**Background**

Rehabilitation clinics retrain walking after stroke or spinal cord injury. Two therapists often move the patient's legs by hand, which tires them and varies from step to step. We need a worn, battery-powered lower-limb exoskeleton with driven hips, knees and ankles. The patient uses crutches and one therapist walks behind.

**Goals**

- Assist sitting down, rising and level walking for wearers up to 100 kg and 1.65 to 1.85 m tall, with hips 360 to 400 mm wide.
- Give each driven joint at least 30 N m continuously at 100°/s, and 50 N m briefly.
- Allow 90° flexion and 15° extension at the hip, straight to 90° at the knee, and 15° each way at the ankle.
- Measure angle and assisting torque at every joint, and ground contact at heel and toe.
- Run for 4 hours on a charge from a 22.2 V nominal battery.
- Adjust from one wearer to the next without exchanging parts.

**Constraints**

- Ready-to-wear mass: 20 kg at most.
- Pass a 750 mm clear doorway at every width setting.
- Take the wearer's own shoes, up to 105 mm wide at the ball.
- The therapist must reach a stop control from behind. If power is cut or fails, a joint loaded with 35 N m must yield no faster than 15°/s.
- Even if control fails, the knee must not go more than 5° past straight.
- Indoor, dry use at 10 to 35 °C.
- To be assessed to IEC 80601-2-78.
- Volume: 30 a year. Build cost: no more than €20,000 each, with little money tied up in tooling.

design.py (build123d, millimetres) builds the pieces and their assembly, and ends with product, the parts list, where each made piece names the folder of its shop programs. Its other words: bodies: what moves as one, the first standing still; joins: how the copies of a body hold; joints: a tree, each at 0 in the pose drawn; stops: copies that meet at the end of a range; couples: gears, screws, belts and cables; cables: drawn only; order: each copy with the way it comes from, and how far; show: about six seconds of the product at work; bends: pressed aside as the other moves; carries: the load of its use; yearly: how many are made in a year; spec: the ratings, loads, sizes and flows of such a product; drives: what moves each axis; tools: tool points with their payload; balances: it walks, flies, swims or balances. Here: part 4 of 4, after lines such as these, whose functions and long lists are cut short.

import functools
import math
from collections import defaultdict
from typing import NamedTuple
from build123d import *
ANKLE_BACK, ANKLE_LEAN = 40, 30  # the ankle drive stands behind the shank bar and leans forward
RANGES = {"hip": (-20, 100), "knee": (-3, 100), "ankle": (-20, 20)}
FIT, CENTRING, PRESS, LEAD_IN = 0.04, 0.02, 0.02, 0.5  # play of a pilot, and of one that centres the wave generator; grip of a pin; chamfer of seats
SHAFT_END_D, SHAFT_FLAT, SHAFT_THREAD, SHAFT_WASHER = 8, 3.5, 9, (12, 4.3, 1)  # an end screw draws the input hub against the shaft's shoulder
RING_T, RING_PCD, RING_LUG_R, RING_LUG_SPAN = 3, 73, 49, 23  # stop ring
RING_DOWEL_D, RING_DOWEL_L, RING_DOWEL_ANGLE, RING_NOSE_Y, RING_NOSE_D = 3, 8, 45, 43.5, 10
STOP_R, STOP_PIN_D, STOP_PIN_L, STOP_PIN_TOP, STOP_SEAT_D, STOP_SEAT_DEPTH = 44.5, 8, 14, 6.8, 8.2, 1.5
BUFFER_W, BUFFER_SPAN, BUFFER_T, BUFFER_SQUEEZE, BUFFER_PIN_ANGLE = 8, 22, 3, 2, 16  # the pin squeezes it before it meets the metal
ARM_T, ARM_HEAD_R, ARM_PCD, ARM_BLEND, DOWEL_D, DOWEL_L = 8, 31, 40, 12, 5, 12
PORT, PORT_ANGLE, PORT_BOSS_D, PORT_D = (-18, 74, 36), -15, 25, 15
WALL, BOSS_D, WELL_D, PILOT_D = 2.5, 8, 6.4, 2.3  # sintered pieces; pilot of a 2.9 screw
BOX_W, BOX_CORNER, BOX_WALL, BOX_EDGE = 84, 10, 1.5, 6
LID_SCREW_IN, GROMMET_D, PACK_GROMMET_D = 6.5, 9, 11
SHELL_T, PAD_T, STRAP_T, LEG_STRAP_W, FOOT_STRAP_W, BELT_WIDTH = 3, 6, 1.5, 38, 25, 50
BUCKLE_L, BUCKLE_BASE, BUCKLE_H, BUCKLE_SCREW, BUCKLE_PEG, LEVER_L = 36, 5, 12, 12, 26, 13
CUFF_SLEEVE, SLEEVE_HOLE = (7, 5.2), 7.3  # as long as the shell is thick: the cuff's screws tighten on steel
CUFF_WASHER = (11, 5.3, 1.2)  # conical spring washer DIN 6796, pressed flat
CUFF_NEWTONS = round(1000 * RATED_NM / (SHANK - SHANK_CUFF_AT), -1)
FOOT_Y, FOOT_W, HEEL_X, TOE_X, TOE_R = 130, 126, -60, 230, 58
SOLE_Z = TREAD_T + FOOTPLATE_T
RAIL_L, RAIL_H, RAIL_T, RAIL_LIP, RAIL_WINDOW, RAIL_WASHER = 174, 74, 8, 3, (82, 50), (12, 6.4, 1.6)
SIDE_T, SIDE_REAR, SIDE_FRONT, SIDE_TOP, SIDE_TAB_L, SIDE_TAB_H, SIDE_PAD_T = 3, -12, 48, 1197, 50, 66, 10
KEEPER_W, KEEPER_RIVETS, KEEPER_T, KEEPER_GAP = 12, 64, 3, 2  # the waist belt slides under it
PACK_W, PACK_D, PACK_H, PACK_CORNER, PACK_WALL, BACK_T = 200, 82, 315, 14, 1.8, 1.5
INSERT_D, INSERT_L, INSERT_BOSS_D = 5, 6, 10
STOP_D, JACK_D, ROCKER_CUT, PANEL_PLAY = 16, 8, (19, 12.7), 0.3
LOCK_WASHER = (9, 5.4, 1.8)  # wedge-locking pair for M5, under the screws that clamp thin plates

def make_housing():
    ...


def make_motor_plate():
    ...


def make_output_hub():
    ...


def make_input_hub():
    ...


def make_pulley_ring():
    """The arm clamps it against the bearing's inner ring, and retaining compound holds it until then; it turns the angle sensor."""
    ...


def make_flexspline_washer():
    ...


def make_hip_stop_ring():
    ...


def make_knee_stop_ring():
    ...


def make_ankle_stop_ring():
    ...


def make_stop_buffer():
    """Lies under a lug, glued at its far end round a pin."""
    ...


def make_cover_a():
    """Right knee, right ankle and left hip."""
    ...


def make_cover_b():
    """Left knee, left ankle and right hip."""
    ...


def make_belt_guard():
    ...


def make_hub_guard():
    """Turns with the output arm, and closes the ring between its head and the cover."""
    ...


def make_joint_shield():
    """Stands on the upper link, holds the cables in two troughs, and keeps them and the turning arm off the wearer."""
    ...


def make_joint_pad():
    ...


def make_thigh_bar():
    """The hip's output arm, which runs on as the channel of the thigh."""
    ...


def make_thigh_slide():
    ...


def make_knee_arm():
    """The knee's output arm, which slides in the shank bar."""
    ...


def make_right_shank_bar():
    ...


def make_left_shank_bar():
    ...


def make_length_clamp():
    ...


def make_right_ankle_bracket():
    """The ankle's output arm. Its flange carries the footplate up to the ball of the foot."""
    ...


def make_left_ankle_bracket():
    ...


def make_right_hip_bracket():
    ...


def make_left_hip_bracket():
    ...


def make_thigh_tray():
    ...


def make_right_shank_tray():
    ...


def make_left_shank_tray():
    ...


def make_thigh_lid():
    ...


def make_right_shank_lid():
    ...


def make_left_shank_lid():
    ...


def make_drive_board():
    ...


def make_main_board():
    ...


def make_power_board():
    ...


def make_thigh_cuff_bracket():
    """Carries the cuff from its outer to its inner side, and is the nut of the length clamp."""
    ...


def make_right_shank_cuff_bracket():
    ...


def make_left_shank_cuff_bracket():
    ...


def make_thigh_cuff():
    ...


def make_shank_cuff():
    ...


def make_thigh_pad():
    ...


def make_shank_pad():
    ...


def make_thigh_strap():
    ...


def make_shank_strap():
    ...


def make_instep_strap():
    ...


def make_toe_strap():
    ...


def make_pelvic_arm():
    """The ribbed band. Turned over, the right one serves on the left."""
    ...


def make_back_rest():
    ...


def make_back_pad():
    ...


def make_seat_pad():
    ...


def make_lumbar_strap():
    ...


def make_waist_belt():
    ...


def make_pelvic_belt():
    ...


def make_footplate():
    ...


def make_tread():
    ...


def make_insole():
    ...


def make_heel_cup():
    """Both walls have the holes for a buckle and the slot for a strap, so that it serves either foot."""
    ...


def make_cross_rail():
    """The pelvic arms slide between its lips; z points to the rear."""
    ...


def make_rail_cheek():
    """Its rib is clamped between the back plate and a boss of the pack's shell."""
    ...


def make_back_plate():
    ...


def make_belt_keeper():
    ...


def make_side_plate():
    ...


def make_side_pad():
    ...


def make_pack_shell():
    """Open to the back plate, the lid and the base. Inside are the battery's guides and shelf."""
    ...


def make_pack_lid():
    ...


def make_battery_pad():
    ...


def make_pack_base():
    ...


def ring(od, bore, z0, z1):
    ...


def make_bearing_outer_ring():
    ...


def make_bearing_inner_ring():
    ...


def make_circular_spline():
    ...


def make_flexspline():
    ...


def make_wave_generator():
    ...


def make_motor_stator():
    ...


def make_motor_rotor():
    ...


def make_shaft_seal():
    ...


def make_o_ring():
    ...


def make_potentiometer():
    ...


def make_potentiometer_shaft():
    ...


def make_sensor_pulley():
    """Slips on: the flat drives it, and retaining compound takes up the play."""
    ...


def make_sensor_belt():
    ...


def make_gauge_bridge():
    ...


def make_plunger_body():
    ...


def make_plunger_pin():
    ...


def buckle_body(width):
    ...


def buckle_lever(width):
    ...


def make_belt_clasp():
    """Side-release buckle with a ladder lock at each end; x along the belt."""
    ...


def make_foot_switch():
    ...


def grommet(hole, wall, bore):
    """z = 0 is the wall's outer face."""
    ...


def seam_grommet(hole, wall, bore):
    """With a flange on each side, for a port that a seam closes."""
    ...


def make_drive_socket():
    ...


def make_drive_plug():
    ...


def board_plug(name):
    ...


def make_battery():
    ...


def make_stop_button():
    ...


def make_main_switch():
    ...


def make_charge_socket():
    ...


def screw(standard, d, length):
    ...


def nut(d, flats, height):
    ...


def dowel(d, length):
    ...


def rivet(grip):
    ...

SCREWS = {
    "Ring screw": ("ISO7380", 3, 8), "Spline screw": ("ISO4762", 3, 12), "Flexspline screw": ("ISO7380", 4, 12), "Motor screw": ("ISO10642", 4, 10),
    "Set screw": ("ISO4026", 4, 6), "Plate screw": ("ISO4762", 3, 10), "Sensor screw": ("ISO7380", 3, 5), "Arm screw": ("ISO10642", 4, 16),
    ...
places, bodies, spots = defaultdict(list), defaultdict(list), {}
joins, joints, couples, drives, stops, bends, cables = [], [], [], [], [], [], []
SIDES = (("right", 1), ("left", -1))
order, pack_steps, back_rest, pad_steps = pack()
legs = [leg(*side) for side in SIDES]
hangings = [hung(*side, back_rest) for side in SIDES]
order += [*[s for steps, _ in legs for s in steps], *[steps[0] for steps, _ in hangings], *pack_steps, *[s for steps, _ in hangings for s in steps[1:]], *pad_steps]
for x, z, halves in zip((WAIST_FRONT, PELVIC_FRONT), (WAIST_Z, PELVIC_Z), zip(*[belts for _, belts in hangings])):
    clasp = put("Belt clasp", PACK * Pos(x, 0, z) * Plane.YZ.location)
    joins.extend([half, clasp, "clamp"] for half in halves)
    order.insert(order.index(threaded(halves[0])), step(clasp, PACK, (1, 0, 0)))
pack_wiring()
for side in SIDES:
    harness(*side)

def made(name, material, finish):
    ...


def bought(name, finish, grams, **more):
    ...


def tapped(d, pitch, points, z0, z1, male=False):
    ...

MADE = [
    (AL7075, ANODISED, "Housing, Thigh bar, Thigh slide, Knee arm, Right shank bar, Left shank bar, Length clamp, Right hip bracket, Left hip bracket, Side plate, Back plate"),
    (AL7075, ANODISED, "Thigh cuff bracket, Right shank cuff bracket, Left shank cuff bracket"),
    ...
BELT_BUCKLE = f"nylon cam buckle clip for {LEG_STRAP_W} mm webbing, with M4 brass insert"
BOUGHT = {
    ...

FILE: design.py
    **{f"{size} buckle lever": bought(f"cam-lever buckle clip for {width} mm webbing, with M4 brass insert", "aluminium", grams) for size, width, grams in (("Leg", LEG_STRAP_W, 7), ("Foot", FOOT_STRAP_W, 5))},
    "Belt buckle": bought(BELT_BUCKLE, "black plastic", 12, threads=tapped(4, 0.7, [(BUCKLE_SCREW, 0)], 0, BUCKLE_BASE)), "Belt buckle lever": bought(BELT_BUCKLE, "black plastic", 4),
    "Belt clasp": bought("side-release buckle clip with two ladder locks for 50 mm webbing", "black plastic", 28), "Foot switch": bought("film force switch 38 mm with tail", "#c9a24a plastic", 1),
    **{name: bought(f"split grommet for a {hole} mm hole", "black rubber", grams, material="rubber") for name, hole, grams in
       (("Grommet", GROMMET_D, 0.6), ("Pack grommet", PACK_GROMMET_D, 0.8), ("Cover grommet", PORT_D, 1))},
    "Drive socket": bought("keyed push-pull socket, 14 poles of 7 A, M15x1", "chrome", 11, threads=tapped(PORT_D, 1, [(0, 0)], 0, -12, True)),
    "Drive plug": bought("keyed push-pull socket, 14 poles of 7 A, M15x1", "chrome", 24), "Socket nut": bought("ring nut M15x1", "chrome", 2, threads=tapped(PORT_D, 1, [(0, 0)], 0, 2.5)),
    **{name: bought(f"Micro-Fit 3.0 header with plug, {poles} poles of 8.5 A", "black plastic", grams) for name, poles, grams in (("Bus plug", 8, 3), ("Leg plug", 16, 5.3), ("Motor plug", 14, 4.5))},
    **{name: bought(f"JST PH header with plug, {poles} poles", "white plastic", grams) for name, poles, grams in (("Sensor plug", 6, 0.6), ("Control plug", 8, 0.8), ("Thermistor plug", 2, 0.3))},
    "Supply plug": bought("Mega-Fit header with plug, 6 poles of 23 A", "black plastic", 12),
    "Battery": bought("lithium-ion battery 6S4P 22.2 V 12 Ah with 60 A protection board, thermistor and pull loop", "#2a4f9e plastic", 1150),
    "Stop button": bought("latching emergency stop switch 16 mm, 24 V 3 A, normally closed", "red plastic", 18, threads=tapped(STOP_D, 1, [(0, 0)], 0, -12, True)),
    "Button nut": bought("ring nut M16x1", "black plastic", 1, threads=tapped(STOP_D, 1, [(0, 0)], 0, 4)),
    "Main switch": {"bought": "SWITCH rocker"}, "Charge socket": {"bought": "JACK 5.5x2.1"}, "Jack nut": {"bought": "ISO4035 M8x1"},
    "Lock washer": bought("wedge-locking washer pair DIN 25201 M5, 5.4 x 9 x 1.8", "zinc steel", 0.5),
    "Cuff sleeve": bought("stainless spacer sleeve 7 x 5.2 x 3", "stainless steel", 0.4, material="stainless steel 304"),
    "Cuff spring washer": bought("conical spring washer DIN 6796 M5, 5.3 x 11 x 1.2", "zinc steel", 0.7),
    "Insert": {"bought": f"INSERT M4x{INSERT_L}"}, "Rivet": {"bought": f"RIVET 4x{SIDE_T + KEEPER_T}"},
    **{name: {"bought": f"{standard} {'M' * (standard != 'TAPPING')}{d}x{length}"} for name, (standard, d, length) in SCREWS.items()},
}


def copies(name, piece=None):
    piece = piece or screw(*SCREWS[name])
    return [place * piece for place in places[name]]


def stride(right, left, seconds):
    return {"move": {f"{side} {joint}": angle for side, angles in (("right", right), ("left", left)) for joint, angle in zip(RANGES, angles)}, "seconds": seconds}


if __name__ == "__main__":
    assembly = Compound(children=[
        *copies("Housing", make_housing()),  # Housing
        *copies("Thigh bar", make_thigh_bar()),  # Thigh bar
        *copies("Thigh slide", make_thigh_slide()),  # Thigh slide
        *copies("Knee arm", make_knee_arm()),  # Knee arm
        *copies("Right shank bar", make_right_shank_bar()),  # Right shank bar
        *copies("Left shank bar", make_left_shank_bar()),  # Left shank bar
        *copies("Length clamp", make_length_clamp()),  # Length clamp
        *copies("Right ankle bracket", make_right_ankle_bracket()),  # Right ankle bracket
        *copies("Left ankle bracket", make_left_ankle_bracket()),  # Left ankle bracket
        *copies("Right hip bracket", make_right_hip_bracket()),  # Right hip bracket
        *copies("Left hip bracket", make_left_hip_bracket()),  # Left hip bracket
        *copies("Side plate", make_side_plate()),  # Side plate
        *copies("Thigh cuff bracket", make_thigh_cuff_bracket()),  # Thigh cuff bracket
        *copies("Right shank cuff bracket", make_right_shank_cuff_bracket()),  # Right shank cuff bracket
        *copies("Left shank cuff bracket", make_left_shank_cuff_bracket()),  # Left shank cuff bracket
        *copies("Motor plate", make_motor_plate()),  # Motor plate
        *copies("Output hub", make_output_hub()),  # Output hub
        *copies("Pulley ring", make_pulley_ring()),  # Pulley ring
        *copies("Hip stop ring", make_hip_stop_ring()),  # Hip stop ring
        *copies("Knee stop ring", make_knee_stop_ring()),  # Knee stop ring
        *copies("Ankle stop ring", make_ankle_stop_ring()),  # Ankle stop ring
        *copies("Pelvic arm", make_pelvic_arm()),  # Pelvic arm
        *copies("Footplate", make_footplate()),  # Footplate
        *copies("Cross rail", make_cross_rail()),  # Cross rail
        *copies("Rail cheek", make_rail_cheek()),  # Rail cheek
        *copies("Back plate", make_back_plate()),  # Back plate
        *copies("Input hub", make_input_hub()),  # Input hub
        *copies("Flexspline washer", make_flexspline_washer()),  # Flexspline washer
        *copies("Cover A", make_cover_a()),  # Cover A
        *copies("Cover B", make_cover_b()),  # Cover B
        *copies("Thigh tray", make_thigh_tray()),  # Thigh tray
        *copies("Right shank tray", make_right_shank_tray()),  # Right shank tray
        *copies("Left shank tray", make_left_shank_tray()),  # Left shank tray
        *copies("Thigh lid", make_thigh_lid()),  # Thigh lid
        *copies("Right shank lid", make_right_shank_lid()),  # Right shank lid
        *copies("Left shank lid", make_left_shank_lid()),  # Left shank lid
        *copies("Heel cup", make_heel_cup()),  # Heel cup
        *copies("Hub guard", make_hub_guard()),  # Hub guard
        *copies("Joint shield", make_joint_shield()),  # Joint shield
        *copies("Belt keeper", make_belt_keeper()),  # Belt keeper
        *copies("Pack shell", make_pack_shell()),  # Pack shell
        *copies("Pack lid", make_pack_lid()),  # Pack lid
        *copies("Pack base", make_pack_base()),  # Pack base
        *copies("Belt guard", make_belt_guard()),  # Belt guard
        *copies("Thigh cuff", make_thigh_cuff()),  # Thigh cuff
        *copies("Shank cuff", make_shank_cuff()),  # Shank cuff
        *copies("Back rest", make_back_rest()),  # Back rest
        *copies("Stop buffer", make_stop_buffer()),  # Stop buffer
        *copies("Tread", make_tread()),  # Tread
        *copies("Thigh pad", make_thigh_pad()),  # Thigh pad
        *copies("Shank pad", make_shank_pad()),  # Shank pad
        *copies("Back pad", make_back_pad()),  # Back pad
        *copies("Seat pad", make_seat_pad()),  # Seat pad
        *copies("Side pad", make_side_pad()),  # Side pad
        *copies("Joint pad", make_joint_pad()),  # Joint pad
        *copies("Battery pad", make_battery_pad()),  # Battery pad
        *copies("Insole", make_insole()),  # Insole
        *copies("Thigh strap", make_thigh_strap()),  # Thigh strap
        *copies("Shank strap", make_shank_strap()),  # Shank strap
        *copies("Instep strap", make_instep_strap()),  # Instep strap
        *copies("Toe strap", make_toe_strap()),  # Toe strap
        *copies("Waist belt", make_waist_belt()),  # Waist belt
        *copies("Pelvic belt", make_pelvic_belt()),  # Pelvic belt
        *copies("Lumbar strap", make_lumbar_strap()),  # Lumbar strap
        *copies("Drive board", make_drive_board()),  # Drive board
        *copies("Main board", make_main_board()),  # Main board
        *copies("Power board", make_power_board()),  # Power board
        *copies("Motor stator", make_motor_stator()),  # Motor stator
        *copies("Motor rotor", make_motor_rotor()),  # Motor rotor
        *copies("Circular spline", make_circular_spline()),  # Circular spline
        *copies("Flexspline", make_flexspline()),  # Flexspline
        *copies("Wave generator", make_wave_generator()),  # Wave generator
        *copies("Bearing outer ring", make_bearing_outer_ring()),  # Bearing outer ring
        *copies("Bearing inner ring", make_bearing_inner_ring()),  # Bearing inner ring
        *copies("Shaft seal", make_shaft_seal()),  # Shaft seal
        *copies("O-ring", make_o_ring()),  # O-ring
        *copies("Potentiometer", make_potentiometer()),  # Potentiometer
        *copies("Potentiometer shaft", make_potentiometer_shaft()),  # Potentiometer shaft
        *copies("Sensor pulley", make_sensor_pulley()),  # Sensor pulley
        *copies("Sensor belt", make_sensor_belt()),  # Sensor belt
        *copies("Gauge bridge", make_gauge_bridge()),  # Gauge bridge
        *copies("Stop pin", dowel(STOP_PIN_D + PRESS / 2, STOP_PIN_L)),  # Stop pin
        *copies("Dowel", dowel(DOWEL_D, DOWEL_L)),  # Dowel
        *copies("Ring dowel", dowel(RING_DOWEL_D, RING_DOWEL_L)),  # Ring dowel
        *copies("Buffer pin", dowel(RING_DOWEL_D, RING_T + BUFFER_T)),  # Buffer pin
        *copies("Plunger body", make_plunger_body()),  # Plunger body
        *copies("Plunger pin", make_plunger_pin()),  # Plunger pin
        *copies("Leg buckle", buckle_body(LEG_STRAP_W)),  # Leg buckle
        *copies("Foot buckle", buckle_body(FOOT_STRAP_W)),  # Foot buckle
        *copies("Leg buckle lever", buckle_lever(LEG_STRAP_W)),  # Leg buckle lever
        *copies("Foot buckle lever", buckle_lever(FOOT_STRAP_W)),  # Foot buckle lever
        *copies("Belt buckle", buckle_body(LEG_STRAP_W)),  # Belt buckle
        *copies("Belt buckle lever", buckle_lever(LEG_STRAP_W)),  # Belt buckle lever
        *copies("Belt clasp", make_belt_clasp()),  # Belt clasp
        *copies("Foot switch", make_foot_switch()),  # Foot switch
        *copies("Grommet", seam_grommet(GROMMET_D, BOX_WALL, 6)),  # Grommet
        *copies("Pack grommet", seam_grommet(PACK_GROMMET_D, PACK_WALL, 8)),  # Pack grommet
        *copies("Cover grommet", grommet(PORT_D, WALL, 6)),  # Cover grommet
        *copies("Drive socket", make_drive_socket()),  # Drive socket
        *copies("Drive plug", make_drive_plug()),  # Drive plug
        *copies("Socket nut", ring(19, PORT_D, 0, 2.5)),  # Socket nut
        *copies("Bus plug", board_plug("Bus plug")),  # Bus plug
        *copies("Motor plug", board_plug("Motor plug")),  # Motor plug
        *copies("Sensor plug", board_plug("Sensor plug")),  # Sensor plug
        *copies("Supply plug", board_plug("Supply plug")),  # Supply plug
        *copies("Leg plug", board_plug("Leg plug")),  # Leg plug
        *copies("Control plug", board_plug("Control plug")),  # Control plug
        *copies("Thermistor plug", board_plug("Thermistor plug")),  # Thermistor plug
        *copies("Battery", make_battery()),  # Battery
        *copies("Stop button", make_stop_button()),  # Stop button
        *copies("Button nut", ring(22, STOP_D, 0, 4)),  # Button nut
        *copies("Main switch", make_main_switch()),  # Main switch
        *copies("Charge socket", make_charge_socket()),  # Charge socket
        *copies("Jack nut", nut(JACK_D, 13, 4)),  # Jack nut
        *copies("Shaft washer", ring(*SHAFT_WASHER[:2], 0, SHAFT_WASHER[2])),  # Shaft washer
        *copies("Rail washer", ring(*RAIL_WASHER[:2], 0, RAIL_WASHER[2])),  # Rail washer
        *copies("Lock washer", ring(*LOCK_WASHER[:2], 0, LOCK_WASHER[2])),  # Lock washer
        *copies("Cuff sleeve", ring(*CUFF_SLEEVE, -SHELL_T, 0)),  # Cuff sleeve
        *copies("Cuff spring washer", ring(*CUFF_WASHER[:2], 0, CUFF_WASHER[2])),  # Cuff spring washer
        *copies("Insert", ring(INSERT_D, 4, -INSERT_L, 0)),  # Insert
        *copies("Rivet", rivet(SIDE_T + KEEPER_T)),  # Rivet
        *copies("Ring screw"),  # Ring screw
        *copies("Spline screw"),  # Spline screw
        *copies("Flexspline screw"),  # Flexspline screw
        *copies("Motor screw"),  # Motor screw
        *copies("Set screw"),  # Set screw
        *copies("Plate screw"),  # Plate screw
        *copies("Sensor screw"),  # Sensor screw
        *copies("Arm screw"),  # Arm screw
        *copies("Link screw"),  # Link screw
        *copies("Cover screw"),  # Cover screw
        *copies("Thigh clamp screw"),  # Thigh clamp screw
        *copies("Shank clamp screw"),  # Shank clamp screw
        *copies("Tray screw"),  # Tray screw
        *copies("Tapping screw"),  # Tapping screw
        *copies("Side screw"),  # Side screw
        *copies("Cuff screw"),  # Cuff screw
        *copies("Buckle screw"),  # Buckle screw
        *copies("Foot screw"),  # Foot screw
        *copies("Heel screw"),  # Heel screw
        *copies("Hip screw"),  # Hip screw
        *copies("Rail screw"),  # Rail screw
        *copies("Rail cheek screw"),  # Rail cheek screw
        *copies("Cheek screw"),  # Cheek screw
        *copies("Rib screw"),  # Rib screw
        *copies("Pack screw"),  # Pack screw
        *copies("Shaft screw"),  # Shaft screw
    ])

product = {
    "name": "Lower-limb gait rehabilitation exoskeleton",
    "yearly": 30,
    "pieces": {**{name: made(name, material, finish) for material, finish, names in MADE for name in names.split(", ")}, **BOUGHT},
    "bodies": dict(bodies), "joins": joins, "joints": joints, "couples": couples, "stops": stops, "bends": bends, "drives": drives, "cables": cables, "order": order,
    "balances": True,  # it is worn, and the wearer balances it with crutches; unworn it hangs on a stand
    "tools": [{"on": footplate, "at": [(HEEL_X + TOE_X) / 2 - ANKLE_BACK, -hand * FOOT_Y, SOLE_Z], "payload_kg": 1.9} for (_, footplate), (_, hand) in zip(legs, SIDES)],
    # A wearer of 100 kg stands on the footplates; at the rated torque of the knee his leg pushes back on its cuffs
    "carries": [{"on": [footplate for _, footplate in legs], "newtons": 1000}, *[{"on": [f"{link} cuff-1"], "newtons": CUFF_NEWTONS, "way": [-1, 0, 0]} for link in ("Thigh", "Shank")]],
    "show": [stride((85, 90, 5), (85, 90, 5), 1.3), stride((0, 0, 0), (0, 0, 0), 1.3), stride((32, 60, 12), (-4, 0, 4), 0.6), stride((26, 6, 0), (-18, 10, 16), 0.6),
             stride((-4, 0, 4), (32, 60, 12), 0.7), stride((-18, 10, 16), (26, 6, 0), 0.6), stride((10, 55, -14), (0, 0, 0), 0.6), stride((0, 0, 0), (0, 0, 0), 0.6)],
    "spec": {"grams": 14500, "volts": 22.2, "run_hours": 4},
}
